**Kick-off: 12 V rod-style electric linear actuator, 10,000 N**

Builders of farm machines, solar trackers and large hatches keep asking us for a strong actuator that replaces a small hydraulic cylinder. We make drive components and will sell this one to them at 6,000 a year. It is a mid-priced product. Buyers compare quotes, but they drop a supplier whose unit lets water in or lets a load sink.

What it must do:

- Stroke 400 mm, push 10,000 N, full loaded stroke in under 90 seconds.
- Hold 12,000 N in either direction with the power off, on machines that shake.
- Two full loaded cycles an hour, and 10,000 over its life.
- Stop itself at both ends. The customer's controller must be able to read each end position even when the actuator has no supply.
- Survive a jammed load. The customers' brackets take 16,000 N at most.

What it must fit:

- Parallel half-inch pins, 650 mm apart when retracted. The forks are 30 mm wide, and their cheeks reach 12 mm past the pin's centre.
- A cross-section of no more than 165 x 85 mm, and a mass under 7.5 kg, so that one person can hang it.
- A 12 V DC supply behind a 30 A fuse. The customer's switch reverses the polarity to change direction.

It lives outdoors, from -15 to +55 °C, in dust and hosed water: IP65.

The volume pays for dedicated tools, but not for an automatic assembly line. People will build it at benches, so parts should go together one way only and be reachable with ordinary tools. We don't make motors or rolling bearings.

**Design reasoning**

**Where 250 mm goes**

The pins are 650 mm apart and the stroke is 400, so 250 mm is left for everything that doesn't move. A motor of the needed power is about 130 mm long. In line with the screw it would push the pins to some 780 mm, so it goes beside the tube, 70 mm from the screw's axis. A worm drive with the motor crosswise also fails. At about 65 per cent efficiency it needs 19 / (29 x 0.65) = 1.0 N m from the motor, and that current is above the fuse. A higher ratio would bring it down, but the stroke would then take some 100 s.

I want the thrust to stay on one line: rear eye, bearings, screw, nut, rod, front eye. The castings and the tube then carry only torque, side load and weight, and can be thin aluminium.

**Screw and column**

A ball screw would cut the current, but it runs backwards under load. Holding 12,000 N would then rest wholly on a brake, and it costs more. I take a trapezoidal Tr18x4, bought with a rolled thread and machined ends. At a friction of 0.10 to 0.15, 10,000 N needs 15 to 19 N m.

Buckling sets the diameter. Extended, about 404 mm of screw stands free between its front bush and the nut. On the 13.5 mm root with pinned ends, Euler gives 20 kN. The same sum for a 16 mm screw gives 10.7 kN, which a jam would exceed. At a friction of 0.05 a jam would reach even the 20 kN, so the screw too needs the springs named under Brackets. The stainless rod, 27 x 22 mm, would carry 26 kN even as a bare column over the full 1,050 mm.

The bronze nut is 50 mm long: 12.5 turns of about 100 mm² each, so 8 MPa at rated thrust. Its three lugs run in tracks inside the tube, so the rod can't spin before it is pinned. An acetal ring lines the lugs and carries the cams for the switches.

Two 7302 B angular-contact bearings stand back to back behind the output gear, the front one for push and the rear one for pull. With P = 0.57 x 10 = 5.7 kN, life is (13 / 5.7)³ = 11.9 million turns, or 59,000 cycles of 200 turns. The front bearing sits inside the dished output gear, which saves length.

**Motor and gears**

The motor gives 0.8 N m at 29 A and idles at 3,700 rpm. Spur gears of 42/14, 41/15 and 46/13 make 29 to 1, so the rod idles at 3,700 / 29 x 4 / 60 = 8.5 mm/s. With gear losses the motor must give 0.6 to 0.75 N m. Two stages would need 5.4 each. With a 13-tooth pinion of module 1.25, the last wheel would be 89 mm across and wider than the whole actuator may be.

Most gears are sintered and hardened, which suits this volume and gives dogs, ball seats and lightening holes in the pressing. The first cluster has a threaded hub, which can't be pressed, so it is turned, hobbed and case-hardened.

**A jam, and a load that creeps**

Stalled at 60 A, the motor would drive the rod with some 30 kN. A fuse is too slow to save the brackets, so the first wheel drives its cluster through five spring-loaded balls that ride out at 2.4 N m. That is about 21 N m at the screw and 11 to 14 kN at the rod with a thread friction of 0.15 to 0.10, but 20 kN with 0.05.

The thread locks itself only above a friction of 0.077, and grease and shaking can take it lower. At 0.05, 12,000 N turns the screw with 2.7 N m. A wrap spring on the motor's shaft grips a steel drum with 0.4 N m, which is 11.6 at the screw. It needs no supply, and the motor winds it clear before it drives the pinion.

**Ends of travel**

Relying on the overload clutch at each end would hammer the actuator's own stops with 11 to 20 kN every stroke. Two limit switches on a narrow strip in the tube feed the coil of a relay, each through a diode, so that reversed polarity still drives the rod back. The relay carries the motor's current, which switches this small can't. Two more switches, with no tie to the supply, close 2 mm before the limits and give the end signals.

Hard stops lie 3 mm beyond. Both close their force within screw and rod.

**Shells, tube and seals**

The housing, rear cover, gear plate and front cap are die-cast in A380. The housing is one deep casting, open at the rear, so motor, gear plate and relay board slide in as a unit. The plate is bored in one set-up, which fixes all the gear centres.

The tube is a 44 mm square extrusion. Its section already holds the tracks, the slot for the strip and the four screw ports. A drawn round tube would need all these added.

One-millimetre nitrile gaskets are squeezed to 0.8 mm against metal lands. A wiper seals the rod, O-rings seal both eyes, and a membrane vent passes the air that the rod displaces. Both leads plug onto the relay board, and the moulded nose cover traps their flanges against pull and twist. A five-core ribbon joins strip and board. At -15 °C the tube shrinks about 0.17 mm more than the strip, which has 0.6 mm free at the cap.

**Building it**

The drive unit enters from behind. Then the tube is screwed on, the strip slides in from the front, and screw, nut and rod follow as one spindle. Gears, bearings and rear eye go on from behind, and the cover closes over them. The front cap passes over the eye, and leads and nose cover come last. A jam nut locks the rod on the drive nut within half a turn, with the pin holes parallel. Service runs in reverse, and no two plugs are alike.

Some of our own parts would also fit the wrong way, so their shapes forbid it. A square tube could be screwed on a quarter turn out, but two pegs in its socket stand where only the strip's side is open. A flanged sleeve at the screw's tip could be turned round, so sleeve and guide are alike at both ends, and a second washer holds the guide.

**Against the brief**

- **Stroke and pins:** met, 400 mm and 650 mm.
- **Forks:** met. The eyes are 24 and 27 mm across, and the rear eye's nut starts 14 mm from the pin's centre.
- **Section:** met, 148 x 76 mm against 165 x 85.
- **Mass:** met by estimate, 6.7 kg against 7.5; the motor is 1.75 and the screw 0.82.
- **Push:** met by calculation at a thread friction of 0.10, where the clutch slips at 14 kN. At 0.15 it isn't shown: the motor has only 0.05 N m to spare and the clutch slips at 11 kN, so the clutch's spread has to be worked out, and cold and dry threads are to be tested.
- **Time:** met with a cold motor. At 27 A the rod moves at about 5.2 mm/s, so a stroke takes 77 s. At 75 °C the winding's 0.18 ohm becomes 0.22, and the stroke takes 90 s. How hot it gets has to be worked out, and above that the motor needs a winding of lower resistance.
- **Supply:** met at 22 to 27 A. The start draws 60 A for hundredths of a second, and the clutch slips at 30 A, so the fuse must be a slow one, which the buyers have still to be asked for.
- **Holding 12,000 N:** met by calculation. The brake's 11.6 N m exceeds the 7.6 that a thread without any friction would pass on, and in push the screw buckles at 20 kN. In pull, six M4 screws carry it at 12,000 / (6 x 8.78) = 228 MPa each, and even in class 8.8 their button heads bear 640. Creep under vibration is to be tested.
- **Brackets:** missed, and to be tested. A jam gives 14 kN at a friction of 0.10, but below 0.08, which fresh grease may reach, it would pass 16 kN, and a torn bracket could drop the load. Before release the thrust bearings must therefore be set on preloaded springs that yield between 12 and 16 kN and cut off the relay's coil for that direction only, until the supply is switched off or reversed, so that the rod can still back out but can't start by itself when the jam is freed. The length these take and the motor's run-on have to be worked out, and the model has neither springs nor cut-off yet.
- **Duty:** two cycles are 308 s an hour with a cold motor, 9 per cent against the motor's 10. At 75 °C they are 360 s, which is the full 10. Heat in the closed housing is to be tested.
- **Life:** met for the bearings, 59,000 cycles against 10,000. Tooth fatigue has to be worked out. Nut wear and brushes are to be tested.
- **End stops and signals:** met by the circuit. Its relay stands 16 mm high, and the board has room for it under the nose cover.
- **IP65 and temperature:** to be tested.
- **Bench assembly:** ordinary tools are enough, but "one way only" is missed by three bought parts and the pinion. The two angular-contact bearings, the clutch's disc springs and the wiper can go on backwards, and a reversed bearing could drop the load. The bench therefore loads them from jigs that take them only the right way round, at some cost in tools, and checks each. The pinion can go on half a turn out, with the wrong dog between the tangs of the brake's spring, and the brake might then not hold. Before release pinion and driver must get a shape that blocks this and leaves dogs and tangs their play. It has to be worked out and the model doesn't have it yet, so the bench checks the pinion too.
- **Price:** not costed. Quotes for 6,000 a year are needed before release.

Two weak spots remain. The motor hangs from the gear plate alone. I estimate its first mode at 65 Hz with the plate's ribs, and idle running is at 62 Hz, which is too close. The motor's free end must get a support in the housing, which isn't in the model yet, and this must be measured early. And if a limit switch fails while extending, the bronze nut meets its steel washer, outside the thread, on a ring from 18.5 to 20.4 mm, at 240 MPa with a friction of 0.10 and about 340 with 0.05. Cast phosphor bronze yields near 150, so the nut needs a wider steel face there, still to be drawn. That stop is for rare use, but a failed switch brings it on at every full stroke, so how many the bronze stands is to be tested.

design.py (build123d, millimetres) builds the pieces and their assembly, and ends with product, the parts list, where each made piece names the folder of its shop programs. Its other words: bodies: what moves as one, the first standing still; joins: how the copies of a body hold; joints: a tree, each at 0 in the pose drawn; couples: gears, screws, belts and cables; followers: pushed along until they touch; cables: drawn only; order: each copy with the way it comes from, and how far; show: about six seconds of the product at work; stands: false if it is held, hung or bolted down; mounted: what a wall, door or bench holds; bends: pressed aside as the other moves; carries: the load of its use; yearly: how many are made in a year; spec: the ratings, loads, sizes and flows of such a product; drives: what moves each axis; tools: tool points with their payload; tolerances: datums, sizes and fits that matter, by piece. Part 1 of 3:

FILE: design.py
"""Rod-style electric linear actuator: 12 V, 400 mm stroke, 10,000 N.

The pieces are drawn with z along the tube, y toward the motor and x across the thickness.
Stations along the tube count from the gearbox seam, which is the rear face of the housing.
"""
from math import acos, atan2, cos, degrees, dist, hypot, pi, radians, sin, sqrt, tan

from build123d import *


def polar(radius, angle, centre=(0, 0)):
    return (centre[0] + radius * cos(radians(angle)), centre[1] + radius * sin(radians(angle)))


def heading(start, end):
    return degrees(atan2(end[1] - start[1], end[0] - start[0]))


def both_sides(*points):
    return [(side * x, y) for x, y in points for side in (1, -1)]


def lean(length, angle):
    return length * tan(radians(angle))


# Main sizes
STROKE, PIN_DISTANCE, PIN_HOLE, PIN_SINK = 400, 650, 12.8, 0.6  # holes for 1/2 inch clevis pins
REAR_PIN_Z = -59
FRONT_PIN_Z = REAR_PIN_Z + PIN_DISTANCE
THRUST, HOLDING, TRIPPING, IDLE_SPEED, VOLTS = 10000, 12000, 14000, 8.5, 12  # newtons: rated, held at rest, and where the clutch lets go
OVERTRAVEL = 3  # from each limit switch to its hard stop
GASKET_T, GASKET_GAP, GASKET_W, GASKET_ROOM = 1, 0.8, 3, 0.35  # sheet, height of the lands that set its squeeze, width, room to spread
FOAM_T, FOAM_GAP = 1.5, 1  # the same under the nose cover
CLEARANCE = {3: 3.4, 4: 4.5, 5: 5.5}
COARSE = {3: 0.5, 4: 0.7, 5: 0.8, 8: 1.25}

# Housing
CASE_W = 76  # thickness
CASE_H, CASE_R, CASE_BOTTOM = 148, 28, -36.5
CASE_TOP = CASE_BOTTOM + CASE_H
CORNER_X, CORNER_LOW, CORNER_HIGH = CASE_W / 2 - CASE_R, CASE_BOTTOM + CASE_R, CASE_TOP - CASE_R
DRAFT, EDGE_R = 1.2, 2
WALL, CORE_DRAFT, RIB_DRAFT, ROOT_R = 3, 2, 0.6, 1
COLLAR_Z, BELLY_Y, BELLY_Z = 34, 29, 47  # the collar's face sweeps up to the underside of the motor cover
CROWN_Z, CROWN_R, CROWN_Y = 195, 72, 72  # domed front of the motor cover
FLOOR_Z, FLOOR_PAD, PAD_H = 26, 46, 0.6  # milled seat of the gear plate, on pads
SOCKET_Z, SOCKET_PLAY = FLOOR_Z + WALL, 0.2  # bottom of the tube's socket
SCREW_RING = CASE_R - 4.5
COVER_SCREWS = both_sides(polar(SCREW_RING, -52, (CORNER_X, CORNER_LOW)), (CORNER_X + SCREW_RING, 56), polar(SCREW_RING, 70, (CORNER_X, CORNER_HIGH)))
COVER_BOSS_R, COVER_TAP = 4, 10.5
PLATE_SCREWS, PLATE_BOSS_R, PLATE_TAP = both_sides((29, 26.5)), 4.5, 9.5
PLATE_DOWEL, DOWEL_D, DOWEL_L = (8, -16.5), 3, 6
NOTCH_W, NOTCH_Y = 9, 18.7  # in the floor, for the plug of the switch strip
LABEL_L, LABEL_W, LABEL_R, LABEL_Z, LABEL_Y = 62, 41, 2, 100, 59.5
LABEL_T = 0.2

# Nose cover: cable hatch and saddle in one moulding
HATCH_Z, HATCH_W, HATCH_TOP, HATCH_R, HATCH_PLAY = 185, 60, 71, 9, 0.2
WINDOW_W, WINDOW_H, WINDOW_R, WINDOW_Y = 42, 32, 3, 51.5  # passes the plugs of both leads
HATCH_SCREWS, HATCH_BOSS_R, HATCH_BOSS_H, HATCH_TAP = both_sides((26, 38.5), (26, 63)), 3.5, 8, 7.5
NOSE_Z = HATCH_Z + FOAM_GAP
NOSE_WALL, NOSE_DRAFT, NOSE_HEAD_D, NOSE_PAD_D = 2.5, 1, 6.2, 7
SADDLE_SIDE = [(34.3, 24), (25.2, 8), (25.2, -1)]  # x, y
SADDLE_BACK = [(32, -19), (14, -12.5), (-1, -7.5)]  # y, z
SADDLE_EDGE_R = 2  # blends the legs into the dome
SADDLE_PLAY = 0.15
SADDLE_WING = [(24.5, 11), (31.8, 24), (31.8, 29), (24.5, 29)]  # cored from behind
SADDLE_POCKET, SADDLE_POCKET_Y, SADDLE_RIB = (14, 8.2), 28.6, 1.8
PANEL_W, PANEL_H, PANEL_Y, PANEL_Z = 41, 16, 43.5, 5.5  # flat for the strain reliefs
POWER_AT, POWER_D, POWER_RELIEF = (-12, 44), 7, (13.5, 13.7, 35)  # body, its hole in the nose cover, length
SIGNAL_AT, SIGNAL_D, SIGNAL_RELIEF = (13, 41.5), 5.5, (10, 10.2, 20)
RELIEF_SQUEEZE = 0.3  # of the neck that seals in the hole, a side
# Each plug has a hard square flange. The nose cover's wall holds it against a pull, and the side of the cover's pocket against a twist
POWER_FLANGE, SIGNAL_FLANGE, FLANGE_T, FLANGE_PLAY = (16, 16.4), (12.8, 11.4), 2.5, 0.3
VENT_AT, VENT_D, VENT_PATCH = (1.25, PANEL_Y), 4, (10.2, 0.3)  # lets the air that the rod displaces in and out

# Rear cover
COVER_Z, BAND_Z, BACK_Z = -GASKET_GAP, -11, -38
COVER_DRAFT, SHOULDER_ANGLE, SHOULDER_H, BACK_R = 1.5, 38, 12, 4
HUMP_R, HUMP_CORNER, HUMP_CORNER_R = 32.3, (24.5, 40), 12  # raised back over the thrust bearing
DOME = [(0.5, BAND_Z), (13.5, -27), (27, -34.5)]  # inset and z of the dome over the motor's gears
HEAD_POCKET_D = 7.4
EYE_SEAT_Z, EYE_SEAT_D, KEY_PAD, KEY_LEAD = BACK_Z + 4, 36, (13, 2.2), 0.6  # pads clock the rear eye: width, height, lead-in
PIN_BOSS_D, PIN_SEAT_Z, COVER_RIB_T, COVER_RIB_Z = 11, -25, 2.4, -16

# Outer tube and front cap
TUBE_W, TUBE_R, GROOVE_AT, GROOVE_R = 44, 5.5, 15, 0.7
TUBE_Z, TUBE_END_Z = SOCKET_Z + GASKET_GAP, 552.8
TUBE_L = TUBE_END_Z - TUBE_Z
TUBE_WALL, PORT_BLOCK, TUBE_CLEAR_R = 2.2, 12.2, 17.6
TUBE_IN = TUBE_W / 2 - TUBE_WALL
PORT_AT = TUBE_W / 2 - TUBE_R
PORTS, PORT_TAP = both_sides((PORT_AT, PORT_AT), (PORT_AT, -PORT_AT)), 19
TRACKS, TRACK_AT, TRACK_W, TRACK_RIB = (0, 180, 270), 15, 11.8, 2.5  # ribs that guide the lugs of the nut
LIP_X, LIP_Y, LIP_T = 10.2, 17.8, 1.5  # lips that hold the switch strip
TUBE_KEYS, TUBE_KEY_D, TUBE_KEY_L = both_sides(((TRACK_W + TRACK_RIB) / 2, 16.2)), 2.4, 4  # pegs in the socket; a tube that is turned meets them with the ribs of a track
CAP_Z, CAP_L, CAP_LOBE_L, CAP_SEAT_D = TUBE_END_Z + GASKET_GAP, 14, 12.5, 10.6
CAP_PILOT_D, CAP_PILOT_L, CAP_PILOT_GAP, LAND_R = 35, 4, 18, 7  # the gaps pass the ribs of the tube
WIPER_D, WIPER_L = 33, 5
ROD_BUSH_D, ROD_BUSH_L, ROD_BUSH_FLANGE, ROD_BUSH_PLAY, ROD_BUSH_LEAD = 31, 11, (32.7, 1.5), 0.25, 0.6
WIPER_SEAT_L = WIPER_L + ROD_BUSH_FLANGE[1]

# Gears as (module, teeth, profile shift), from the motor to the screw: 29 to 1
PINION, WHEEL_1, PINION_2, WHEEL_2 = (0.8, 14, 0.3), (0.8, 42, -0.3), (1, 15, 0.3), (1, 41, -0.3)
PINION_3, OUTPUT_GEAR = (1.25, 13, 0.35), (1.25, 46, -0.35)
PRESSURE_ANGLE, BACKLASH = 20, 0.075  # each gear's teeth are thinned by this many modules


def centre_distance(one, other):
    return one[0] * (one[1] + other[1]) / 2


SCREW_AT, MOTOR_AT = (0, 0), (0, 70)
PIN_2_AT = polar(centre_distance(PINION_3, OUTPUT_GEAR), 109)
SPAN, ARM_2, ARM_1 = dist(PIN_2_AT, MOTOR_AT), centre_distance(PINION_2, WHEEL_2), centre_distance(PINION, WHEEL_1)
PIN_1_AT = polar(ARM_2, heading(PIN_2_AT, MOTOR_AT) - degrees(acos((SPAN**2 + ARM_2**2 - ARM_1**2) / (2 * SPAN * ARM_2))), PIN_2_AT)
PINION_Z, PINION_W, PINION_SEAT_D, PINION_BORE = 0, 9.6, 6, 6.04
CLUSTER_END_Z, CLUSTER_PLAY = 18, 0.25
CLUSTER_1, CLUSTER_2 = (17.5, 3, 9), (8, 13)  # widths of hub, spline and pinion; of wheel and pinion
CLUSTER_1_Z, CLUSTER_2_Z = CLUSTER_END_Z - sum(CLUSTER_1), CLUSTER_END_Z - sum(CLUSTER_2)
GEAR_PIN_D, GEAR_PIN_L, GEAR_PIN_UNDER = 6, 50, 0.02  # ground to f7
GEAR_BUSH_D, GEAR_BUSH_L, GEAR_BUSH_FLANGE = 8, 8, (12, 1)
GEAR_BORE, BUSH_PRESS, BUSH_PLAY = GEAR_BUSH_D, 0.03, 0.02  # H7 seat for ISO 3547 bushes; their press, and their bore over size once pressed
OUTPUT_Z, OUTPUT_W, OUTPUT_HUB, OUTPUT_WEB, OUTPUT_RIM_D, OUTPUT_ROOT = -3, 12, (24, 12.5), 4, 46, 0.5  # dished over the front bearing
LIGHTENING, LIGHTENING_D, LIGHTENING_R = 8, 7, 17.5
KEY_W, KEY_L, KEY_SHAFT, KEY_HUB = 5, 12, 3, 2.3  # DIN 6885 A
PIN_FACES = [(at, z - GEAR_BUSH_FLANGE[1] - CLUSTER_PLAY) for at, z in ((PIN_1_AT, CLUSTER_1_Z), (PIN_2_AT, CLUSTER_2_Z))]
PIN_SEAT_D, PIN_CORE_D, PIN_CORE_Z = GEAR_PIN_D + 0.02, 5.5, -29  # the pins also dowel the cover: their seats and the cored lead

# Overload clutch: the first wheel is free on its cluster and drives it through balls, which disc springs press into the seats of a splined disc.
# The nut is set so that the balls ride out at 2.4 N m, which is 21 N m at the screw
CLUTCH_BALLS, CLUTCH_BALL_D, CLUTCH_R, CLUTCH_SEAT_D = 5, 6, 10.7, 3.4
CLUTCH_PLACES = [polar(CLUTCH_R, 180 / PINION_2[1] + k * 360 / CLUTCH_BALLS) for k in range(CLUTCH_BALLS)]
CLUTCH_DISC_D, CLUTCH_HUB_D, CLUTCH_PITCH, CLUTCH_THREAD_L, CLUTCH_WHEEL_W, CLUTCH_PLAY = 28, 12, 1, 9, 5.2, 0.1
SPLINE_D, SPLINE_SHIFT = 14.8, 0.15  # the spline is the stubs of the pinion's teeth; the disc's grooves are wider by a profile shift
CLUTCH_WASHER, CLUTCH_NUT = (12.05, 26, 1), (18, 6)  # AS 1226; ISO 4035, across flats and height
DISC_SPRING, DISC_SPRINGS, DISC_FITTED = (12.2, 25, 0.7), 3, 1.44  # DIN 2093 C25, in series: each is 1.6 high when free, and gives 245 N as fitted
CLUTCH_Z = CLUSTER_1_Z + CLUSTER_1[0]
CLUTCH_BALL_Z = CLUTCH_Z - sqrt(CLUTCH_BALL_D**2 - CLUTCH_SEAT_D**2) / 2
CLUTCH_WASHER_Z = CLUTCH_BALL_Z - CLUTCH_BALL_D / 2 - CLUTCH_WASHER[2]
CLUTCH_NUT_Z = CLUTCH_WASHER_Z - DISC_SPRINGS * DISC_FITTED - CLUTCH_NUT[1]

# Gear plate and motor
PLATE_T, PLATE_W, PLATE_FOOT, PLATE_EAR = 4, 57, 46, 4.9
PLATE_RIB, RIB_RAMP = (3, 3), (24, 36)  # width and least height; the tall rib rises from y, to y
RIB_FOOT, RIB_KNEE, RIB_FORK = (21.5, 22), (26.7, 62), 0.75  # between the plate's screws; at its rim; share of that way at which a branch from the hub joins
RIB_END_Y, RIB_BOSS_X = 74, 10  # past the motor's screw; in the drum's boss
PLATE_Z = FLOOR_Z - PLATE_T
PLATE_PIN_Z = CLUSTER_END_Z + GEAR_BUSH_FLANGE[1] + CLUSTER_PLAY
HUB_D, HUB_Z, HUB_END_Z = 28, 18, 33  # carries the screw's bush and pilots the plate
SCREW_BUSH_D, SCREW_BUSH_L = 23, 15  # ISO 3547
WIRE_GROOVE = (8.6, 2.2, 14.9, 38)  # seats the strip's plug and its lead: width, depth, from y, to y
MOTOR_D, MOTOR_L, MOTOR_SHAFT_D, MOTOR_FLAT, MOTOR_SPIGOT = 60, 130, 8, 7, (22, 2.5)
HUB_PILOT_D, SPIGOT_BORE = HUB_D - 0.04, MOTOR_SPIGOT[0] + 0.03  # slip fits
PIN_BORE, DOWEL_BORE, DOWEL_HOLE = GEAR_PIN_D - GEAR_PIN_UNDER - 0.03, DOWEL_D - 0.02, DOWEL_D + 0.05  # pressed into the plate, sliding in the housing
MOTOR_SCREWS = [polar(20, angle, MOTOR_AT) for angle in (0, 180)]

# Two-way wrap-spring brake on the motor's shaft. The driver's dogs wind the spring clear by one tang, and then turn the pinion.
# When the load turns the pinion, its narrow dog spreads the spring into the drum, which holds 0.4 N m: 12 N m at the screw.
# That dog's flanks are undercut, so that it bears on a tang at the root
DRUM_BORE, DRUM_D, DRUM_L, DRUM_BOSS_D, BRAKE_PLAY = 17, 22, 13, 25.6, 0.2  # inner ring IR 17x22x13
DRUM_Z, DRUM_SEAT_D = FLOOR_Z - MOTOR_SPIGOT[1] - BRAKE_PLAY - DRUM_L, DRUM_D - 0.05  # an H7 seat that stays tight when hot
BRAKE_DISC_D, PINION_FLANGE, DOG_BORE, DOG_D, DOG_L = 16.4, 2, 8.4, 14.8, 7.8
PINION_DOGS, DRIVER_DOGS = ((-30, 30, 15), (145, 215, 0)), ((60, 125, 0), (235, 300, 0))  # from angle, to angle, undercut of the flanks
DOG_Z = PINION_Z + PINION_W + PINION_FLANGE
DRIVER_Z = DOG_Z + BRAKE_PLAY
DRIVER_L = DRUM_Z + DRUM_L - DRIVER_Z
SPRING_WIRE, SPRING_PITCH, SPRING_COILS, SPRING_FREE = 0.8, 0.85, 7.7, -50  # as fitted; free, it is wound so many degrees less, and is 0.3 larger than the drum
SPRING_R, SPRING_L = (DRUM_BORE - SPRING_WIRE) / 2, SPRING_COILS * SPRING_PITCH
TANG_ANGLE, TANG_BEND, TANG_L = 180 * (-SPRING_COILS % 1), 1.2, 2
SPRING_Z = DOG_Z + (DOG_L + BRAKE_PLAY - SPRING_L) / 2
CLIP_D, CLIP_GROOVE, CLIP_T, SHAFT_END = 9, 4, 0.7, 2.5  # DIN 6799; the shaft ends this far behind the pinion
CLIP_Z = PINION_Z - BRAKE_PLAY / 2 - CLIP_T

# Thrust bearings and rear eye. Two bearings stand back to back on the seat ring's rib: the front one takes the push, the rear one the pull
BEARING_BORE, BEARING_D, BEARING_W, BEARING_Z = 15, 42, 13, -25  # 7302 B
BEARING_BACK, BEARING_FACE = (21, 33), (26, 37)  # outside of the inner ring and bore of the outer ring, on each side
SLEEVE_D, SLEEVE_BORE, SLEEVE_L, BEARING_PLAY = 21, BEARING_BORE + 0.05, 3, 0.05  # the sleeve between the inner rings is longer than the rib by the end play
SLEEVE_Z = BEARING_Z + BEARING_W
OUTPUT_HUB_Z = SLEEVE_Z + SLEEVE_L + BEARING_W
CARRIER_D, CARRIER_LIP_D, CARRIER_BOLTS, CARRIER_BOLT_R = 58, 35, 6, 25
CARRIER_SCREWS = [polar(CARRIER_BOLT_R, 30 + k * 360 / CARRIER_BOLTS) for k in range(CARRIER_BOLTS)]
CUP_L, CLAMP_GAP = BEARING_W / 2, 0.2  # the gap lets the screws clamp the rear bearing's outer ring
SEAT_NOSE_D, SEAT_NOSE_L, SEAT_CLEAR = 45, 7, 2  # the nose carries the front bearing inside the output gear's rim
SEAT_RING_Z = BEARING_Z + CUP_L + CLAMP_GAP
SEAT_RING_L = OUTPUT_Z - SEAT_CLEAR - SEAT_RING_Z
SEAT_RIB = (SLEEVE_Z - SEAT_RING_Z, SLEEVE_Z + SLEEVE_L - BEARING_PLAY - SEAT_RING_Z)
REAR_EYE_D, REAR_EYE_END, EYE_NUT_AF, EYE_NUT_L = 24, 14.5, 36, 7
EYE_THREAD, EYE_PITCH, EYE_GROOVE = 27, 1.5, (24.5, 2.4)
EYE_BORE = EYE_THREAD + 0.05  # in the cover
EYE_BOSS_D, EYE_BOSS_L, EYE_FLATS, EYE_HOLLOW = 41, 2.7, 37, (23, 7.5)
EYE_POCKET = (EYE_FLATS + 0.2, EYE_BOSS_D + 2, 6)  # milled into the cover between its pads: width, length, corner
LOCK_NUT_AF, LOCK_NUT_L = 19, 7  # at 35 N m it clamps bearings, sleeve and output gear against the screw's collar

# Lead screw Tr18x4 (ISO 2904), nut and rod
SCREW_D, LEAD, FLANK, THREAD_CLEAR, THREAD_PLAY = 18, 4, 15, 0.25, 0.1
ROOT_D, PITCH_D = SCREW_D - LEAD - 2 * THREAD_CLEAR, SCREW_D - LEAD / 2
TAIL_D, TAIL_PITCH, TAIL_RELIEF, UNDERCUT, JOURNAL_D = BEARING_BORE, 1, (13.6, 2), (14.4, 2), 20
GEAR_SEAT_D = TAIL_D + 0.02  # bore of the output gear
SCREW_Z, JOURNAL_Z, THREAD_RELIEF = BEARING_Z - LOCK_NUT_L, OUTPUT_HUB_Z + OUTPUT_HUB[1], (13.2, 7)
THREAD_Z = HUB_END_Z + THREAD_RELIEF[1]
NUT_Z = HUB_END_Z + OVERTRAVEL + 1.5  # the nut never reaches the hub
NUT_FLANGE, NUT_SEAT_D, GUIDE_L, NUT_SPIGOT = (29, 3), 26, 20, 27
LUG_W, LUG_D, LUG_ROOT = 8, 35.6, 4  # three bronze lugs take the screw's torque into the tube's tracks
NUT_L = NUT_FLANGE[1] + GUIDE_L + NUT_SPIGOT
GUIDE_WALL, GUIDE_PLAY, GUIDE_DRAFT, RING_DRAFT = 1.6, 0.2, 0.5, 0.6
CAM_X, CAM_T, CAM_Y, CAM_RISE, CAM_ANGLE = 6.7, 3, 17.3, 2.2, 30
CAM_FLAT = (GUIDE_L - GUIDE_PLAY) / 2 - CAM_RISE / tan(radians(CAM_ANGLE))
GUIDE_Z = NUT_Z + NUT_FLANGE[1] + GUIDE_L / 2
# Both hard stops are steel and close their force within screw and rod: extended, the nut meets the washer;
# retracted, the front eye's stud meets the head of the washer's screw
TIP_Z = NUT_Z + NUT_L + STROKE + OVERTRAVEL
TIP_RUN, TIP_SCREW, TIP_TAP = 8, (8, 30), 16  # plain end of the screw, and the screw in it
STOP_WASHER = (8.4, 21, 4)  # DIN 7349
TIP_GUIDE_D, TIP_L, TIP_SLEEVE_D, TIP_SLEEVE_BORE, TIP_PLAY = 21.5, 10, 16, 8.1, 0.25
TIP_SLEEVE_Z, TIP_SLEEVE_L = TIP_Z + STOP_WASHER[2], TIP_L + TIP_PLAY
TIP_HEAD_Z = TIP_SLEEVE_Z + TIP_SLEEVE_L + STOP_WASHER[2]  # a second washer holds the guide on its plain sleeve
STUD_D, STUD_Z = 14, TIP_HEAD_Z + TIP_SCREW[0] + OVERTRAVEL
ROD_D, ROD_END_Z, FRONT_EYE_END = 27, 575.5, 12.5
ROD_BORE, ROD_THREAD, ROD_PITCH, ROD_RELIEF = 22, 24, 1, (22.4, 2)
JAM_NUT_AF, JAM_NUT_D, JAM_NUT_L = 27, 29, 7  # locks the rod on the drive nut once the pin holes are parallel
JAM_NUT_Z = GUIDE_Z + GUIDE_L / 2 + ROD_PITCH / 4  # in the middle of the half turn that this may take
ROD_Z = JAM_NUT_Z + JAM_NUT_L
ROD_L = ROD_END_Z - ROD_Z
ROD_TAP, ROD_SEAL_D, ROD_SEAL_L, ROD_SEAL_LEAD = 30, 22.2, 42, 1.5  # the O-ring passes clear through the thread's core
FRONT_THREAD_L, FRONT_PILOT_D, FRONT_SHANK_L, FRONT_GROOVE, FRONT_GROOVE_Z = 27, 22.1, 40, (19.2, 2.4), 36

# Boards, switches and plugs
BOARD_T = 1.6
STRIP_W, STRIP_Y, STRIP_ROOM = 24.1, 19.5, (0.3, 0.6)  # room to the tube's rear end, and to the cap
STRIP_Z, STRIP_L = TUBE_Z + STRIP_ROOM[0], TUBE_L - sum(STRIP_ROOM)
SWITCH, SWITCH_FACE, PLUNGER = (8.2, 5.5, 2.7), 5.8, (2, 4, 1.5)  # a limit switch and a signal switch lie back to back at each end
PLUNGER_TRAVEL, PLUNGER_TRIP, COASTING, SIGNAL_AHEAD = 2.5, 0.5, 0.5, 2  # the rod coasts on while the motor brakes; the signal trips ahead of the limit
PLUNGER_PRESSED = PLUNGER_TRIP + lean(COASTING, CAM_ANGLE)
PLUNGER_X = SWITCH_FACE + PLUNGER_TRAVEL
SWITCH_REACH = CAM_FLAT + (PLUNGER_X - CAM_X - PLUNGER_PRESSED + PLUNGER[0] / 2 * (1 / cos(radians(CAM_ANGLE)) - 1)) / tan(radians(CAM_ANGLE))
SIGNAL_PRESSED = PLUNGER_X - CAM_X - lean(SWITCH_REACH - SIGNAL_AHEAD, RING_DRAFT)  # at the stroke's end it stands on the cam's flat
SWITCH_ZS, SIGNAL_ZS = [(GUIDE_Z - reach, GUIDE_Z + reach + STROKE) for reach in (SWITCH_REACH, SWITCH_REACH - SIGNAL_AHEAD)]
STRIP_SOCKET_X = 0.5  # from the strip's end
STANDOFF_AF, STANDOFF_L, STANDOFF_STUD, STANDOFF_TAP = 5.5, 8, 6, 5
BOARD_Z = FLOOR_Z + MOTOR_L + STANDOFF_L
BOARD_W, BOARD_H, BOARD_R, BOARD_Y = 52, 58, 4, -4  # places on the board count from the motor's axis
BOARD_HOLES = [*both_sides((21, -13)), (-9, 20)]
SUPPLY_SOCKET, SIGNAL_SOCKET = [(x - MOTOR_AT[0], y - MOTOR_AT[1]) for x, y in (POWER_AT, SIGNAL_AT)]  # under the holes of the nose cover
SWITCH_SOCKET = (2, -28.5)
MOTOR_TERMINALS, MOTOR_TAB, MOTOR_SOCKET = both_sides((-12, 8)), (6.3, 0.8, 7), (8, 3, 7)  # the board plugs onto the motor's tabs
MOTOR_PIN_HOLE, SUPPLY_PIN_HOLE = 2.8, 4.5
RELAY, RELAY_AT, RESISTOR, RESISTOR_AT = (22, 16, 16), (0, -10.75), (22, 10, 9), (10, 17)  # width, depth, height; the relay stands under the hatch's window
CHIP, SUPPRESSOR_AT, FUSES_AT = (3.2, 4.6, 1.1), (0, 4), both_sides((6, 4))
DIODE_ZS = (SIGNAL_ZS[0] + SWITCH[0], SIGNAL_ZS[1] - SWITCH[0])  # on the strip, beside the switches
PLUG_END = NOSE_Z + PANEL_Z - NOSE_WALL - FLANGE_PLAY - BOARD_Z - BOARD_T  # the flanges' height over the board
STRIP_PLUG_L, STRIP_PLUG_FOOT = STRIP_Z + STRIP_SOCKET_X - FLOOR_Z + WIRE_GROOVE[1], (4, 2)  # its foot lies under the housing's floor
# Connectors as width, depth, height of the socket, grip of the plug, pitch
POWER_PLUG, SIGNAL_PLUG = (15.6, 8.2, 15.5, PLUG_END - 15.5, 7.2), (9.9, 5.8, 7, PLUG_END - 7, 2.5)
SWITCH_PLUG, STRIP_PLUG, SWITCH_POLES = (8, 3.2, 4.7, 2, 1.25), (8, 2.9, 4.2, STRIP_PLUG_L, 1.25), 5


# ---------------------------------------------------------------- sketches and bodies that pieces share

def broken(points):
    """A turned outline of (diameter, z) or (diameter, z, chamfer), with its chamfers drawn in."""
    out = []
    for k, (d, z, *edge) in enumerate(points):
        if not edge:
            out.append((d, z))
            continue
        for near in (points[k - 1], points[k + 1]):
            run = hypot((near[0] - d) / 2, near[1] - z)
            out.append((d + (near[0] - d) * edge[0] / run, z + (near[1] - z) * edge[0] / run))
    return out


def half_section(outside, inside=()):
    """Half the section of a round piece; both outlines run toward +z."""
    points = []
    for d, z in broken(outside) + broken(list(inside))[::-1]:
        if not points or dist(points[-1], (d / 2, z)) > 1e-6:
            points.append((d / 2, z))
    with BuildSketch(Plane.XZ) as sketch:
        Polygon(*points, align=None)
    return sketch.sketch


def ring_section(bore, d, low, high, edge=0.3):
    """Half the section of a plain ring with broken edges."""
    with BuildSketch(Plane.XZ) as sketch:
        with Locations((bore / 2, low)):
            Rectangle((d - bore) / 2, high - low, align=Align.MIN)
        if edge:
            chamfer(sketch.vertices(), edge)
    return sketch.sketch


def discs(places, d, z):
    with BuildSketch(Plane.XY.offset(z)) as sketch:
        with Locations(*places):
            Circle(d / 2)
    return sketch.sketch


def rounded(width, height, radius, z, centre=(0, 0)):
    with BuildSketch(Plane.XY.offset(z)) as sketch:
        with Locations(centre):
            RectangleRounded(width, height, radius)
    return sketch.sketch


def bar(start, end, width, z):
    with BuildSketch(Plane.XY.offset(z)) as sketch:
        with Locations(((start[0] + end[0]) / 2, (start[1] + end[1]) / 2)):
            SlotCenterToCenter(dist(start, end), width, rotation=heading(start, end))
    return sketch.sketch


def case_outline(inset, z):
    return rounded(CASE_W - 2 * inset, CASE_H - 2 * inset, CASE_R - inset, z, (0, CASE_BOTTOM + CASE_H / 2))


def outward(screw, reach):
    """The point that lies a reach from a cover screw, straight out through the wall."""
    corner = (CORNER_X if screw[0] > 0 else -CORNER_X, min(max(screw[1], CORNER_LOW), CORNER_HIGH))
    return polar(reach, heading(corner, screw), screw)


def belly_at(z):
    return BELLY_Y + lean(z - BELLY_Z, DRAFT)


def under_belly(wall):
    """Side view of the air in front of the collar and under the motor cover."""
    rise = BELLY_Z - COLLAR_Z
    radius = (BELLY_Y**2 + rise**2) / (2 * rise) + wall
    y, z, far = BELLY_Y + wall, COLLAR_Z - wall, CROWN_Z + 10
    knee = (y, z + radius - sqrt(radius**2 - y**2))
    with BuildSketch(Plane.YZ) as sketch:
        with BuildLine():
            Polyline(knee, (belly_at(far) + wall, far), (2 * CASE_BOTTOM, far), (2 * CASE_BOTTOM, z), (0, z))
            TangentArc((0, z), knee, tangent=(1, 0))
        make_face()
    return sketch.sketch


def crown(wall, apex=CROWN_Z):
    """All that lies behind the domed front: a barrel along y that ends in a ball."""
    radius, z, low = CROWN_R - wall, apex - CROWN_R, 2 * CASE_BOTTOM
    with BuildPart() as body:
        with BuildSketch(Plane.YZ):
            with BuildLine():
                Polyline((CROWN_Y, z - radius), (low, z - radius), (low, z), (CROWN_Y + radius, z))
                RadiusArc((CROWN_Y + radius, z), (CROWN_Y, z - radius), radius)
            make_face()
        revolve(axis=Axis((0, 0, z), (0, 1, 0)))
        with Locations((0, 0, z)):
            Box(4 * CASE_W, 4 * CASE_H, 2 * CROWN_Z, align=(Align.CENTER, Align.CENTER, Align.MAX))
    return body.part


def case_body(wall, stock, edge):
    """Collar and motor cover as one drafted solid, a wall inside the skin."""
    with BuildPart() as body:
        extrude(case_outline(wall - lean(stock, DRAFT), -stock), amount=CROWN_Z + 5, taper=DRAFT)
        add(crown(wall), mode=Mode.INTERSECT)
        extrude(under_belly(wall), amount=CASE_W, both=True, mode=Mode.SUBTRACT)
        fillet([e for e in creases(body.part) if e.center().Z > 1], edge)
    return body.part


def creases(solid):
    """The edges at which two faces meet at an angle."""
    found = []
    for edge in solid.edges():
        faces = [face for face in solid.faces() if any(edge.is_same(own) for own in face.edges())]
        if len(faces) == 2 and faces[0].normal_at(edge @ 0.5).get_angle(faces[1].normal_at(edge @ 0.5)) > 8:
            found.append(edge)
    return found


def hatch_outline(play, z, low):
    with BuildSketch(Plane.XY.offset(z)) as sketch:
        with Locations((0, low)):
            Rectangle(HATCH_W + 2 * play, HATCH_TOP + play - low, align=(Align.CENTER, Align.MIN))
        fillet(sketch.vertices().group_by(Axis.Y)[-1], HATCH_R + play)
    return sketch.sketch


def tube_land(z, room=GASKET_ROOM):
    """What the tube's end is screwed against, inside its gasket."""
    width = TUBE_W - 2 * (GASKET_W + room)
    return rounded(width, width, LAND_R - room, z)


def tube_outline():
    with BuildSketch() as sketch:
        RectangleRounded(TUBE_W, TUBE_W, TUBE_R)
        with PolarLocations(TUBE_W / 2, 4), Locations((0, GROOVE_AT), (0, -GROOVE_AT)):
            Circle(GROOVE_R, mode=Mode.SUBTRACT)
    return sketch.sketch


def tube_hollow():
    """The tube's inside: port blocks in the corners, three tracks, and a slot for the switch strip."""
    with BuildSketch() as sketch:
        Rectangle(2 * TUBE_IN, 2 * PORT_BLOCK)
        Rectangle(2 * PORT_BLOCK, 2 * TUBE_IN)
        Circle(TUBE_CLEAR_R)
        for angle in TRACKS:
            with Locations(Rot(0, 0, angle)), Locations(*[(TRACK_AT, side * (TRACK_W + TRACK_RIB) / 2) for side in (1, -1)]):
                Rectangle(TUBE_W / 2 - TRACK_AT, TRACK_RIB, align=(Align.MIN, Align.CENTER), mode=Mode.SUBTRACT)
        with Locations(*both_sides((LIP_X + TUBE_WALL, LIP_Y - LIP_T / 2))):
            Rectangle(2 * TUBE_WALL, LIP_T, mode=Mode.SUBTRACT)
        fillet(sketch.vertices(), 0.4)
    return sketch.sketch


def gear_outline(gear, z=0):
    """Involute teeth with round roots, the first tooth on +x."""
    module, teeth, shift = gear
    pitch_r, angle = module * teeth / 2, radians(PRESSURE_ANGLE)
    base_r, tip_r, root_r = pitch_r * cos(angle), pitch_r + module * (1 + shift), pitch_r - module * (1.25 - shift)
    foot_r = max(base_r, root_r + 0.25 * module)

    def half(radius):
        roll = acos(min(base_r / radius, 1))
        return degrees((pi / 2 + 2 * shift * tan(angle) - BACKLASH) / teeth + tan(angle) - angle - tan(roll) + roll)

    radii = [foot_r + (tip_r - foot_r) * share for share in (0, 0.12, 0.35, 0.65, 1)]
    edges, step = [], 360 / teeth
    for k in range(teeth):
        rising, falling = ([Vector(*polar(r, k * step + side * half(r)), z) for r in radii] for side in (-1, 1))
        edges += [Edge.make_spline(rising), Edge.make_three_point_arc(rising[-1], (*polar(tip_r, k * step), z), falling[-1]), Edge.make_spline(falling[::-1]),
                  Edge.make_three_point_arc(falling[0], (*polar(root_r, (k + 0.5) * step), z), (*polar(foot_r, (k + 1) * step - half(foot_r)), z))]
    return Face(Wire(edges))


def tip_diameter(gear):
    return gear[0] * (gear[1] + 2 + 2 * gear[2])


def meshed(gear, at, phase, mate, mate_at):
    """The angle at which a mate's teeth stand in the gaps of a gear."""
    line = heading(at, mate_at)
    return line + 180 + 180 / mate[1] + (line - phase) * gear[1] / mate[1]


def groove_width(floor_d):
    """Width of a trapezoidal thread's groove at its floor."""
    return LEAD / 2 + THREAD_PLAY - lean(abs(floor_d - PITCH_D), FLANK)


def thread_turn(floor_d, mouth_d):
    """One turn of a trapezoidal groove, whose middle crosses +x at z = 0."""
    half = [(d / 2, groove_width(floor_d) / 2 + lean(abs(d - floor_d) / 2, FLANK)) for d in (floor_d, mouth_d)]
    with BuildPart() as turn:
        with BuildSketch(Plane.XZ):
            Polygon(*half, *[(r, -z) for r, z in half[::-1]], align=None)
        with BuildLine():
            Helix(LEAD, LEAD, PITCH_D / 2)
        sweep(is_frenet=True)
    return turn.part


def drilled(places, z, d, depth, way=1, thread=None):
    """Blind holes from the face at z with a drill's point; a thread (size, depth) is plain at its major diameter."""
    mouth = [(thread[0], 0), (thread[0], thread[1]), (d, thread[1])] if thread else [(d, 0)]
    with BuildPart() as hole:
        revolve(half_section([(dia, way * deep) for dia, deep in [(0, 0), *mouth, (d, depth), (0, depth + lean(d / 2, 20))]]), Axis.Z)
    return [hole.part.moved(Location((*place, z))) for place in places]


def tapped(places, z, size, depth, way=1):
    return drilled(places, z, size - COARSE[size], depth + 2.5 * COARSE[size], way, (size, depth))


# ---------------------------------------------------------------- castings and mouldings

def housing_skin(stock=0):
    with BuildPart() as skin:
        add(case_body(0, stock, EDGE_R))
        socket = TUBE_W + 2 * SOCKET_PLAY
        for floor, depth in ((rounded(socket, socket, TUBE_R + SOCKET_PLAY, SOCKET_Z), BELLY_Z - SOCKET_Z), (hatch_outline(HATCH_PLAY, HATCH_Z, 0), CROWN_Z + 1 - HATCH_Z)):
            with BuildPart(mode=Mode.SUBTRACT) as recess:
                extrude(floor, amount=depth, taper=-CORE_DRAFT)
                fillet(recess.faces().sort_by(Axis.Z)[0].edges(), ROOT_R / 2)
        extrude(tube_land(SOCKET_Z), amount=GASKET_GAP)
        extrude(discs(TUBE_KEYS, TUBE_KEY_D, SOCKET_Z), amount=GASKET_GAP + TUBE_KEY_L, taper=CORE_DRAFT)
    return skin.part


def housing_room(stock=0):
    with BuildPart() as room:
        add(case_body(WALL, stock, 1))
        # back of the tube's socket and of the hatch's recess
        extrude(rounded(TUBE_W + 2 * WALL, TUBE_W + 2 * WALL, TUBE_R + WALL, FLOOR_Z + PAD_H), amount=BELLY_Z - FLOOR_Z, taper=-CORE_DRAFT, mode=Mode.SUBTRACT)
        extrude(rounded(2 * CASE_W, 2 * (HATCH_TOP + WALL), 1, HATCH_Z - WALL), amount=CROWN_Z - HATCH_Z + WALL, taper=-CORE_DRAFT, mode=Mode.SUBTRACT)
        # ribs for the cover's screws, bosses for those of gear plate and hatch
        for screw in COVER_SCREWS:
            extrude(bar(screw, outward(screw, WALL), 2 * COVER_BOSS_R, -stock), amount=CROWN_Z if screw[1] > 0 else COLLAR_Z, taper=-RIB_DRAFT if screw[1] > 0 else -COVER_DRAFT, mode=Mode.SUBTRACT)
        for screw in PLATE_SCREWS:
            extrude(bar(screw, outward(screw, 2 * WALL), 2 * PLATE_BOSS_R, FLOOR_Z + PAD_H), amount=BELLY_Z - FLOOR_Z, taper=-COVER_DRAFT, mode=Mode.SUBTRACT)
        for pad in (rounded(FLOOR_PAD, FLOOR_PAD, FLOOR_PAD / 2 - PORT_AT, FLOOR_Z - stock), discs(PLATE_SCREWS, 2 * PLATE_BOSS_R - 0.6, FLOOR_Z - stock)):
            extrude(pad, amount=PAD_H + stock, taper=-CORE_DRAFT, mode=Mode.SUBTRACT)
        for x, y in HATCH_SCREWS:
            foot = (x, y - 2 * WALL) if y < WINDOW_Y else outward((x, y), 3 * WALL)
            extrude(bar((x, y), foot, 2 * HATCH_BOSS_R, HATCH_Z - WALL - HATCH_BOSS_H), amount=HATCH_BOSS_H + 1, taper=-CORE_DRAFT, mode=Mode.SUBTRACT)
    return room.part


def housing_windows(stock=0):
    """Behind the nose cover, for the plugs of both leads; and in the floor, for that of the switch strip."""
    with BuildPart() as windows:
        extrude(rounded(WINDOW_W, WINDOW_H, WINDOW_R, HATCH_Z, (0, WINDOW_Y)), amount=-WALL, taper=-2 * CORE_DRAFT)
        extrude(rounded(NOTCH_W, NOTCH_Y, 0.5, TUBE_Z, (0, NOTCH_Y / 2)), amount=FLOOR_Z - stock - TUBE_Z, taper=-CORE_DRAFT)
    return windows.part


def make_housing():
    with BuildPart() as housing:
        add(housing_skin())
        add(housing_room(), mode=Mode.SUBTRACT)
        add(housing_windows(), mode=Mode.SUBTRACT)
        # pilot bore and holes for the gear plate
        revolve(half_section([(0, FLOOR_Z), (HUB_D + 0.8, FLOOR_Z), (HUB_D, FLOOR_Z + 0.4), (HUB_D, TUBE_Z), (0, TUBE_Z)]), Axis.Z, mode=Mode.SUBTRACT)
        extrude(discs(PORTS, CLEARANCE[5], FLOOR_Z), amount=TUBE_Z - FLOOR_Z, mode=Mode.SUBTRACT)
        extrude(discs([PLATE_DOWEL], DOWEL_HOLE, FLOOR_Z), amount=TUBE_Z - FLOOR_Z, mode=Mode.SUBTRACT)
        add(tapped(PLATE_SCREWS, FLOOR_Z, 5, PLATE_TAP), mode=Mode.SUBTRACT)
        add(tapped(COVER_SCREWS, 0, 4, COVER_TAP), mode=Mode.SUBTRACT)
        add(tapped(HATCH_SCREWS, HATCH_Z, 3, HATCH_TAP, -1), mode=Mode.SUBTRACT)
    return housing.part


def hump_outline(inset, z):
    """A circle about the screw, joined by tangents to two round corners."""
    large, small = HUMP_R - inset, HUMP_CORNER_R - inset
    angle = heading(SCREW_AT, HUMP_CORNER) - degrees(acos((large - small) / hypot(*HUMP_CORNER)))
    low, high, top = (both_sides(p) for p in (polar(large, angle), polar(small, angle, HUMP_CORNER), polar(small, 90, HUMP_CORNER)))
    with BuildSketch(Plane.XY.offset(z)) as sketch:
        with BuildLine():
            ThreePointArc(low[1], (0, -large), low[0])
            Line(low[0], high[0])
            RadiusArc(high[0], top[0], -small)
            Line(top[0], top[1])
            RadiusArc(top[1], high[1], -small)
            Line(high[1], low[1])
        make_face()
    return sketch.sketch


def dome_body(wall):
    """The dome behind the motor: an arc swept round the case's outline, a wall inside the skin."""
    arc = Edge.make_three_point_arc(*[(CASE_R - inset, z) for inset, z in DOME])
    (r, z, _), radius = arc.arc_center, arc.radius - wall
    foot_z, crest_r = BAND_Z + wall / 4, CASE_R - DOME[-1][0]
    foot, crest = (r + sqrt(radius**2 - (foot_z - z) ** 2), foot_z), (crest_r, z - sqrt(radius**2 - (crest_r - r) ** 2))
    with BuildSketch(Plane.XZ) as profile:
        with BuildLine():
            Polyline(crest, (0, crest[1]), (0, foot_z), foot)
            RadiusArc(foot, crest, radius)
        make_face()
    low = HUMP_CORNER[1]
    with BuildPart() as body:
        side = profile.sketch.moved(Location((CORNER_X, CORNER_HIGH)))
        extrude(side, amount=CORNER_HIGH - low, dir=(0, -1, 0))
        revolve(side, Axis((CORNER_X, CORNER_HIGH, 0), (0, 0, 1)), 90)
        extrude(profile.sketch.moved(Location((CORNER_X, CORNER_HIGH, 0), (0, 0, 90))), amount=CORNER_X, dir=(-1, 0, 0))
        with Locations((0, low, crest[1])):
            Box(CORNER_X, CORNER_HIGH - low, foot_z - crest[1], align=Align.MIN)
        mirror(about=Plane.YZ)
    return body.part, CASE_R - foot[0], foot_z


def cover_body(wall, stock, back, edge):
    """Band, sloping shoulder, hump and dome as one solid, a wall inside the skin."""
    dome, inset, foot_z = dome_body(wall)
    with BuildPart() as hump:
        extrude(hump_outline(wall, back), amount=foot_z - back, taper=-COVER_DRAFT)
        fillet(hump.faces().sort_by(Axis.Z)[0].edges(), edge)
    with BuildPart() as shoulder:
        extrude(case_outline(inset, foot_z), amount=-SHOULDER_H, taper=SHOULDER_ANGLE)
        split(bisect_by=Plane.XZ.offset(-HUMP_CORNER[1]), keep=Keep.TOP)
    with BuildPart() as body:
        slope = (inset - wall) / (COVER_Z - foot_z)
        extrude(case_outline(wall - slope * stock, COVER_Z + stock), amount=foot_z - COVER_Z - stock, taper=degrees(atan2(slope, 1)))
        add([shoulder.part, dome, hump.part])
    return body.part


def cover_skin(stock=0):
    with BuildPart() as skin:
        add(cover_body(0, stock, BACK_Z, BACK_R))
        for screw in COVER_SCREWS:
            extrude(bar(screw, outward(screw, 2 * WALL), HEAD_POCKET_D, BAND_Z), amount=BACK_Z - BAND_Z, taper=-1, mode=Mode.SUBTRACT)
    return skin.part


def cover_room(stock=0):
    """The cover's inside with its bosses, ribs and pads."""
    floor, hump_wall = BACK_Z + WALL, HUMP_CORNER[1] + HUMP_CORNER_R - WALL / 2
    with BuildPart() as room:
        add(cover_body(WALL, stock, floor, 1))
        with BuildPart(mode=Mode.SUBTRACT):
            for screw in COVER_SCREWS:
                extrude(bar(screw, outward(screw, 2 * WALL), 2 * COVER_BOSS_R, COVER_Z + stock), amount=BAND_Z, taper=-CORE_DRAFT)
                extrude(bar(screw, outward(screw, 2 * WALL), HEAD_POCKET_D + 2 * WALL - 1, BAND_Z + WALL), amount=BACK_Z - BAND_Z - WALL, taper=-CORE_DRAFT)
            extrude(discs([SCREW_AT], CARRIER_D + 1, BACK_Z), amount=-BACK_Z, taper=-COVER_DRAFT, mode=Mode.SUBTRACT)
        for at, z in PIN_FACES:
            extrude(discs([at], PIN_BOSS_D, z + stock), amount=BACK_Z - z, taper=-COVER_DRAFT, mode=Mode.SUBTRACT)
        for start, end in ((PIN_2_AT, PIN_1_AT), (PIN_2_AT, (-CASE_W / 2, PIN_2_AT[1])), ((PIN_1_AT[0], hump_wall), (CASE_W / 2, hump_wall))):
            extrude(bar(start, end, COVER_RIB_T, COVER_RIB_Z), amount=BACK_Z - COVER_RIB_Z, taper=-CORE_DRAFT, mode=Mode.SUBTRACT)
        extrude(discs([SCREW_AT], EYE_SEAT_D, EYE_SEAT_Z + stock), amount=-WALL, taper=-10, mode=Mode.SUBTRACT)
        for side in (1, -1):
            pad = rounded(2 * KEY_PAD[0], KEY_PAD[0], 1, EYE_SEAT_Z + KEY_PAD[1], (side * (EYE_SEAT_D / 2 - 1 + KEY_PAD[0]), 0))
            extrude(pad, amount=-2 * WALL, taper=-CORE_DRAFT, mode=Mode.SUBTRACT)
    return room.part


def cover_lands(stock=0):
    """The inner part of each screw's boss, which passes the gasket and meets the housing."""
    with BuildPart() as lands:
        for screw in COVER_SCREWS:
            extrude(bar(screw, outward(screw, WALL), 2 * COVER_BOSS_R, COVER_Z + stock), amount=GASKET_GAP)
        extrude(case_outline(GASKET_W + GASKET_ROOM, COVER_Z + stock), amount=GASKET_GAP, mode=Mode.INTERSECT)
    return lands.part


def make_rear_cover():
    with BuildPart() as cover:
        add(cover_skin())
        add(cover_room(), mode=Mode.SUBTRACT)
        add(cover_lands())
        extrude(discs(COVER_SCREWS, CLEARANCE[4], 0), amount=BAND_Z, mode=Mode.SUBTRACT)
        # seat, flats and bore for the rear eye, and seats for the gear pins
        extrude(rounded(*EYE_POCKET, EYE_SEAT_Z), amount=KEY_PAD[1], mode=Mode.SUBTRACT)
        extrude(rounded(*EYE_POCKET, EYE_SEAT_Z + KEY_PAD[1] - KEY_LEAD), amount=KEY_LEAD, taper=-45, mode=Mode.SUBTRACT)
        revolve(half_section([(0, BACK_Z), (EYE_BORE, BACK_Z), (EYE_BORE, EYE_SEAT_Z - 0.5), (EYE_BORE + 1, EYE_SEAT_Z), (0, EYE_SEAT_Z)]), Axis.Z, mode=Mode.SUBTRACT)
        for at, z in PIN_FACES:
            add(drilled([at], z, GEAR_PIN_D - 0.2, z - PIN_SEAT_Z + 1, -1, (PIN_SEAT_D, z - PIN_SEAT_Z)), mode=Mode.SUBTRACT)
            with Locations((*at, z)):
                Cone(GEAR_PIN_D / 2, GEAR_PIN_D / 2 + 0.5, 0.5, align=(Align.CENTER, Align.CENTER, Align.MAX), mode=Mode.SUBTRACT)
            extrude(discs([at], PIN_CORE_D, z), amount=PIN_CORE_Z - z, taper=COVER_DRAFT, mode=Mode.SUBTRACT)
    return cover.part


def saddle_outline(inset, z):
    """Front view of the saddle, which straddles the tube under the motor cover."""
    top = belly_at(NOSE_Z + z) - SADDLE_PLAY
    side = [(SADDLE_SIDE[0][0], top), *SADDLE_SIDE]
    with BuildSketch(Plane.XY.offset(z)) as sketch:
        Polygon(*side[::-1], *[(-x, y) for x, y in side], align=None)
        fillet([v for v in sketch.vertices() if SADDLE_SIDE[2][1] < v.Y < top - 1], 10)
        RectangleRounded(TUBE_W + 2 * SADDLE_PLAY, TUBE_W + 2 * SADDLE_PLAY, TUBE_R, mode=Mode.SUBTRACT)
        if inset:
            offset(amount=-inset)
    return sketch.sketch


def make_nose_cover():
    apex, back = CROWN_Z - NOSE_Z, SADDLE_BACK[0][1]
    with BuildPart() as pads:  # the screws clamp these and not the foam
        extrude(discs(HATCH_SCREWS, NOSE_PAD_D, 0), amount=-FOAM_GAP)
        Box(WINDOW_W + 2 * (GASKET_W + 1.5 * GASKET_ROOM), 2 * CASE_H, 2 * FOAM_GAP, mode=Mode.SUBTRACT)
    with BuildPart() as pockets:
        extrude(rounded(WINDOW_W, WINDOW_H, WINDOW_R, 0, (0, WINDOW_Y)), amount=apex, taper=NOSE_DRAFT)
        with BuildSketch(Plane.XY.offset(back)) as hollows:
            Polygon(*SADDLE_WING, align=None)
            fillet(hollows.vertices(), 1.1)
            mirror(about=Plane.YZ)
            with Locations((0, SADDLE_POCKET_Y)), GridLocations(SADDLE_POCKET[0] + SADDLE_RIB, 0, 3, 1):
                RectangleRounded(*SADDLE_POCKET, 1.1)
        extrude(amount=apex - back, taper=NOSE_DRAFT)
        add(crown(NOSE_WALL, apex), mode=Mode.INTERSECT)
        extrude(rounded(PANEL_W + 2 * NOSE_WALL, PANEL_H + 2 * NOSE_WALL, PANEL_H / 2, PANEL_Z - NOSE_WALL, (0, PANEL_Y + 0.5)), amount=apex, taper=-NOSE_DRAFT, mode=Mode.SUBTRACT)
    with BuildPart() as nose:
        extrude(saddle_outline(0, apex), amount=back - apex, taper=DRAFT)
        with BuildSketch(Plane.YZ):
            with BuildLine():
                ThreePointArc(*SADDLE_BACK)
                Polyline(SADDLE_BACK[2], (-5, SADDLE_BACK[2][1]), (-5, back - 1), (SADDLE_BACK[0][0], back - 1), SADDLE_BACK[0])
            make_face()
        extrude(amount=CASE_W, both=True, mode=Mode.SUBTRACT)
        extrude(hatch_outline(0, 0, belly_at(NOSE_Z) - 2), amount=apex + 1, taper=-NOSE_DRAFT)
        add(crown(0, apex), mode=Mode.INTERSECT)
        rim = nose.faces().filter_by(GeomType.CYLINDER).sort_by(SortBy.AREA)[-1].edges()
        fillet([e for e in rim if abs(e.center().X) > TUBE_W / 2 + 1 and e.center().Y < BELLY_Y], SADDLE_EDGE_R)
        add(pockets.part, mode=Mode.SUBTRACT)
        add(pads.part)
        add(nose_recesses(), mode=Mode.SUBTRACT)
    return nose.part


def nose_recesses():
    """What is sunk into the nose cover from the front: the reliefs' flat, their holes, the vent and the screw holes."""
    with BuildPart() as holes:
        extrude(rounded(PANEL_W, PANEL_H, PANEL_H / 2 - 1, PANEL_Z, (0, PANEL_Y)), amount=CROWN_Z - NOSE_Z, taper=-CORE_DRAFT)
        for at, d in ((POWER_AT, POWER_RELIEF[1]), (SIGNAL_AT, SIGNAL_RELIEF[1]), (VENT_AT, VENT_D)):
            extrude(discs([at], d, PANEL_Z - NOSE_WALL), amount=NOSE_WALL, taper=-NOSE_DRAFT)
        extrude(discs(HATCH_SCREWS, CLEARANCE[3], -FOAM_GAP), amount=FOAM_GAP + NOSE_WALL, taper=-NOSE_DRAFT)
        extrude(discs(HATCH_SCREWS, NOSE_HEAD_D, NOSE_WALL), amount=CROWN_Z - NOSE_Z, taper=-CORE_DRAFT)
    return holes.part

def cap_blank():
    with BuildPart() as cap:
        extrude(rounded(TUBE_W, TUBE_W, TUBE_R, 0), amount=CAP_L, taper=COVER_DRAFT)
        fillet(cap.faces().sort_by(Axis.Z)[-1].edges(), 1)
        with BuildPart(mode=Mode.SUBTRACT):
            with PolarLocations(TUBE_W / 2, 4), Locations((0, GROOVE_AT), (0, -GROOVE_AT)):
                Cone(GROOVE_R, GROOVE_R + lean(CAP_L, COVER_DRAFT), CAP_L, align=(Align.CENTER, Align.CENTER, Align.MIN))
        for x, y in PORTS:
            corner = (x + CAP_SEAT_D / 2 * (x / PORT_AT), y + CAP_SEAT_D / 2 * (y / PORT_AT))
            extrude(rounded(2 * CAP_SEAT_D, 2 * CAP_SEAT_D, CAP_SEAT_D / 2, CAP_LOBE_L, corner), amount=CAP_L - CAP_LOBE_L, taper=-5, mode=Mode.SUBTRACT)
        extrude(tube_land(0), amount=-GASKET_GAP)
        extrude(discs(PORTS, CLEARANCE[5] - 0.2, CAP_LOBE_L), amount=-CAP_LOBE_L - GASKET_GAP, taper=-CORE_DRAFT, mode=Mode.SUBTRACT)
        with BuildSketch():  # the pilot centres on the tube's port blocks
            Circle(CAP_PILOT_D / 2)
            for turn in (0, 90):
                Rectangle(TUBE_W, CAP_PILOT_GAP, rotation=turn, mode=Mode.SUBTRACT)
        extrude(amount=-CAP_PILOT_L, taper=2 * CORE_DRAFT)
    return cap.part


def make_front_cap():
    seat = CAP_L - WIPER_SEAT_L
    with BuildPart() as cap:
        add(cap_blank())
        # seats of the rod bush and the wiper
        revolve(half_section([(0, -CAP_PILOT_L), (ROD_BUSH_D, -CAP_PILOT_L), (ROD_BUSH_D, seat), (WIPER_D, seat), (WIPER_D, CAP_L - 0.4), (WIPER_D + 0.8, CAP_L), (0, CAP_L)]), Axis.Z, mode=Mode.SUBTRACT)
    return cap.part


def tube_section():
    with BuildSketch() as section:
        add(tube_outline())
        add(tube_hollow(), mode=Mode.SUBTRACT)
        with Locations(*PORTS):
            Circle((5 - COARSE[5]) / 2, mode=Mode.SUBTRACT)
    return section.sketch


def make_outer_tube():
    with BuildPart() as tube:
        extrude(tube_section(), amount=TUBE_L)
        for z in (0, TUBE_L - PORT_TAP):
            extrude(discs(PORTS, 5, z), amount=PORT_TAP, mode=Mode.SUBTRACT)
    return tube.part


def make_label():
    with BuildPart() as label:
        extrude(rounded(LABEL_L, LABEL_W, LABEL_R, 0), amount=LABEL_T)
    return label.part


def plate_ribs():
    """They carry the overhung motor to the plate's screws and hub. Two stay low under the second wheel; the forked one rises to the end of the drum's boss."""
    back, (width, low), tall, (knee_x, knee_y) = -PLATE_T, PLATE_RIB, PLATE_Z - DRUM_Z, RIB_KNEE
    hub, fork = (HUB_D - width / 2) / 2, [foot + RIB_FORK * (knee - foot) for foot, knee in zip(RIB_FOOT, RIB_KNEE)]
    with BuildSketch(Plane.XY.offset(back)) as side:
        for end in (RIB_FOOT, (knee_x, RIB_END_Y), (RIB_BOSS_X, knee_y)):
            add(bar(RIB_KNEE, end, width, 0))
    with BuildPart() as ribs:
        with BuildSketch(Plane.XY.offset(back)) as forked:
            add([side.sketch_local, bar(polar(hub, heading(SCREW_AT, fork)), fork, width, 0)])
            fillet([v for v in forked.vertices() if RIB_RAMP[1] < v.Y < fork[1] - width], width / 2)
        extrude(amount=-tall, taper=CORE_DRAFT)
        with BuildSketch(Plane.YZ):
            Polygon((0, back - low), (RIB_RAMP[0], back - low), (RIB_RAMP[1], back - tall), (0, back - tall), align=None)
        extrude(amount=PLATE_W / 2, mode=Mode.SUBTRACT)
        extrude(side.sketch.mirror(Plane.YZ), amount=low, dir=(0, 0, -1), taper=CORE_DRAFT)
        extrude(bar((0, hub), (0, MOTOR_AT[1] - DRUM_BOSS_D / 2), width, back), amount=-low, taper=CORE_DRAFT)
    return ribs.part


def plate_blank(stock=0):
    """The gear plate as cast, with z = 0 on the face that takes the motor."""
    back, (ear_x, foot_top) = -PLATE_T, PLATE_SCREWS[0]
    with BuildPart() as plate:
        with BuildSketch(Plane.XY.offset(stock)) as outline:
            side = [(PLATE_FOOT / 2, -PLATE_FOOT / 2), (PLATE_FOOT / 2, PORT_AT - 4), (ear_x + PLATE_EAR, foot_top - PLATE_EAR), (ear_x + PLATE_EAR, foot_top + PLATE_EAR),
                    (PLATE_W / 2, foot_top + 2.5 * PLATE_EAR), (PLATE_W / 2, MOTOR_AT[1] + PLATE_W / 2)]
            Polygon(*side, *[(-x, y) for x, y in side[::-1]], align=None)
            fillet(outline.vertices().group_by(Axis.Y)[-1], PLATE_W / 2 - 4)
            fillet([v for v in outline.vertices() if v.Y < MOTOR_AT[1]], 5)
        extrude(amount=back - stock, taper=CORE_DRAFT)
        extrude(discs([SCREW_AT], HUB_D - 0.6, HUB_Z - FLOOR_Z), amount=PLATE_Z - HUB_Z, taper=-CORE_DRAFT)
        extrude(discs([SCREW_AT], HUB_PILOT_D + 2 * stock, HUB_END_Z - FLOOR_Z + stock), amount=FLOOR_Z - HUB_END_Z - stock, taper=-CORE_DRAFT if stock else 0)
        extrude(discs([PIN_1_AT, PIN_2_AT], PIN_BOSS_D + 1, PLATE_PIN_Z - FLOOR_Z), amount=PLATE_Z - PLATE_PIN_Z, taper=-2 * CORE_DRAFT)
        extrude(discs([MOTOR_AT], DRUM_BOSS_D, DRUM_Z - FLOOR_Z), amount=PLATE_Z - DRUM_Z, taper=-CORE_DRAFT)
        fillet([wire.edge() for wire in plate.faces().filter_by(Plane.XY).filter_by(lambda face: abs(face.center().Z - back) < 0.01)[0].inner_wires() if len(wire.edges()) == 1], ROOT_R)
        add(plate_ribs())
        width, depth, low, high = WIRE_GROOVE
        extrude(rounded(width, high - low, 0.5, -depth, (0, (low + high) / 2)), amount=depth + stock, taper=-CORE_DRAFT, mode=Mode.SUBTRACT)
    return plate.part


def make_gear_plate():
    low, high = HUB_Z - FLOOR_Z, HUB_END_Z - FLOOR_Z
    with BuildPart() as plate:
        add(plate_blank())
        chamfer(plate.faces().sort_by(Axis.Z)[-1].edges(), 0.4)
        revolve(half_section([(0, low), (SCREW_BUSH_D, low), (SCREW_BUSH_D, high - 0.4), (SCREW_BUSH_D + 0.8, high), (0, high)]), Axis.Z, mode=Mode.SUBTRACT)
        for places, d in plate_holes():
            extrude(discs(places, d, 0), amount=DRUM_Z - FLOOR_Z, mode=Mode.SUBTRACT)
        extrude(discs([MOTOR_AT], SPIGOT_BORE, 0), amount=DRUM_Z + DRUM_L - FLOOR_Z, mode=Mode.SUBTRACT)
    return plate.part


def plate_holes():
    return [([MOTOR_AT], DRUM_SEAT_D), ([PIN_1_AT, PIN_2_AT], PIN_BORE), ([PLATE_DOWEL], DOWEL_BORE), (PORTS + PLATE_SCREWS + MOTOR_SCREWS, CLEARANCE[5])]


def lugged(grown, z=0):
    """The drive nut's section with its three lugs, grown by so much all round."""
    with BuildSketch(Plane.XY.offset(z)) as sketch:
        Circle(NUT_SEAT_D / 2 + grown)
        with Locations(*[Rot(0, 0, angle) for angle in TRACKS]):
            Rectangle(LUG_D, LUG_W + 2 * grown, align=(Align.MIN, Align.CENTER))
        fillet([v for v in sketch.vertices() if abs(hypot(v.X, v.Y) - NUT_SEAT_D / 2 - grown) < 0.01], LUG_ROOT - grown)
        Circle(LUG_D / 2 + grown, mode=Mode.INTERSECT)
    return sketch.sketch
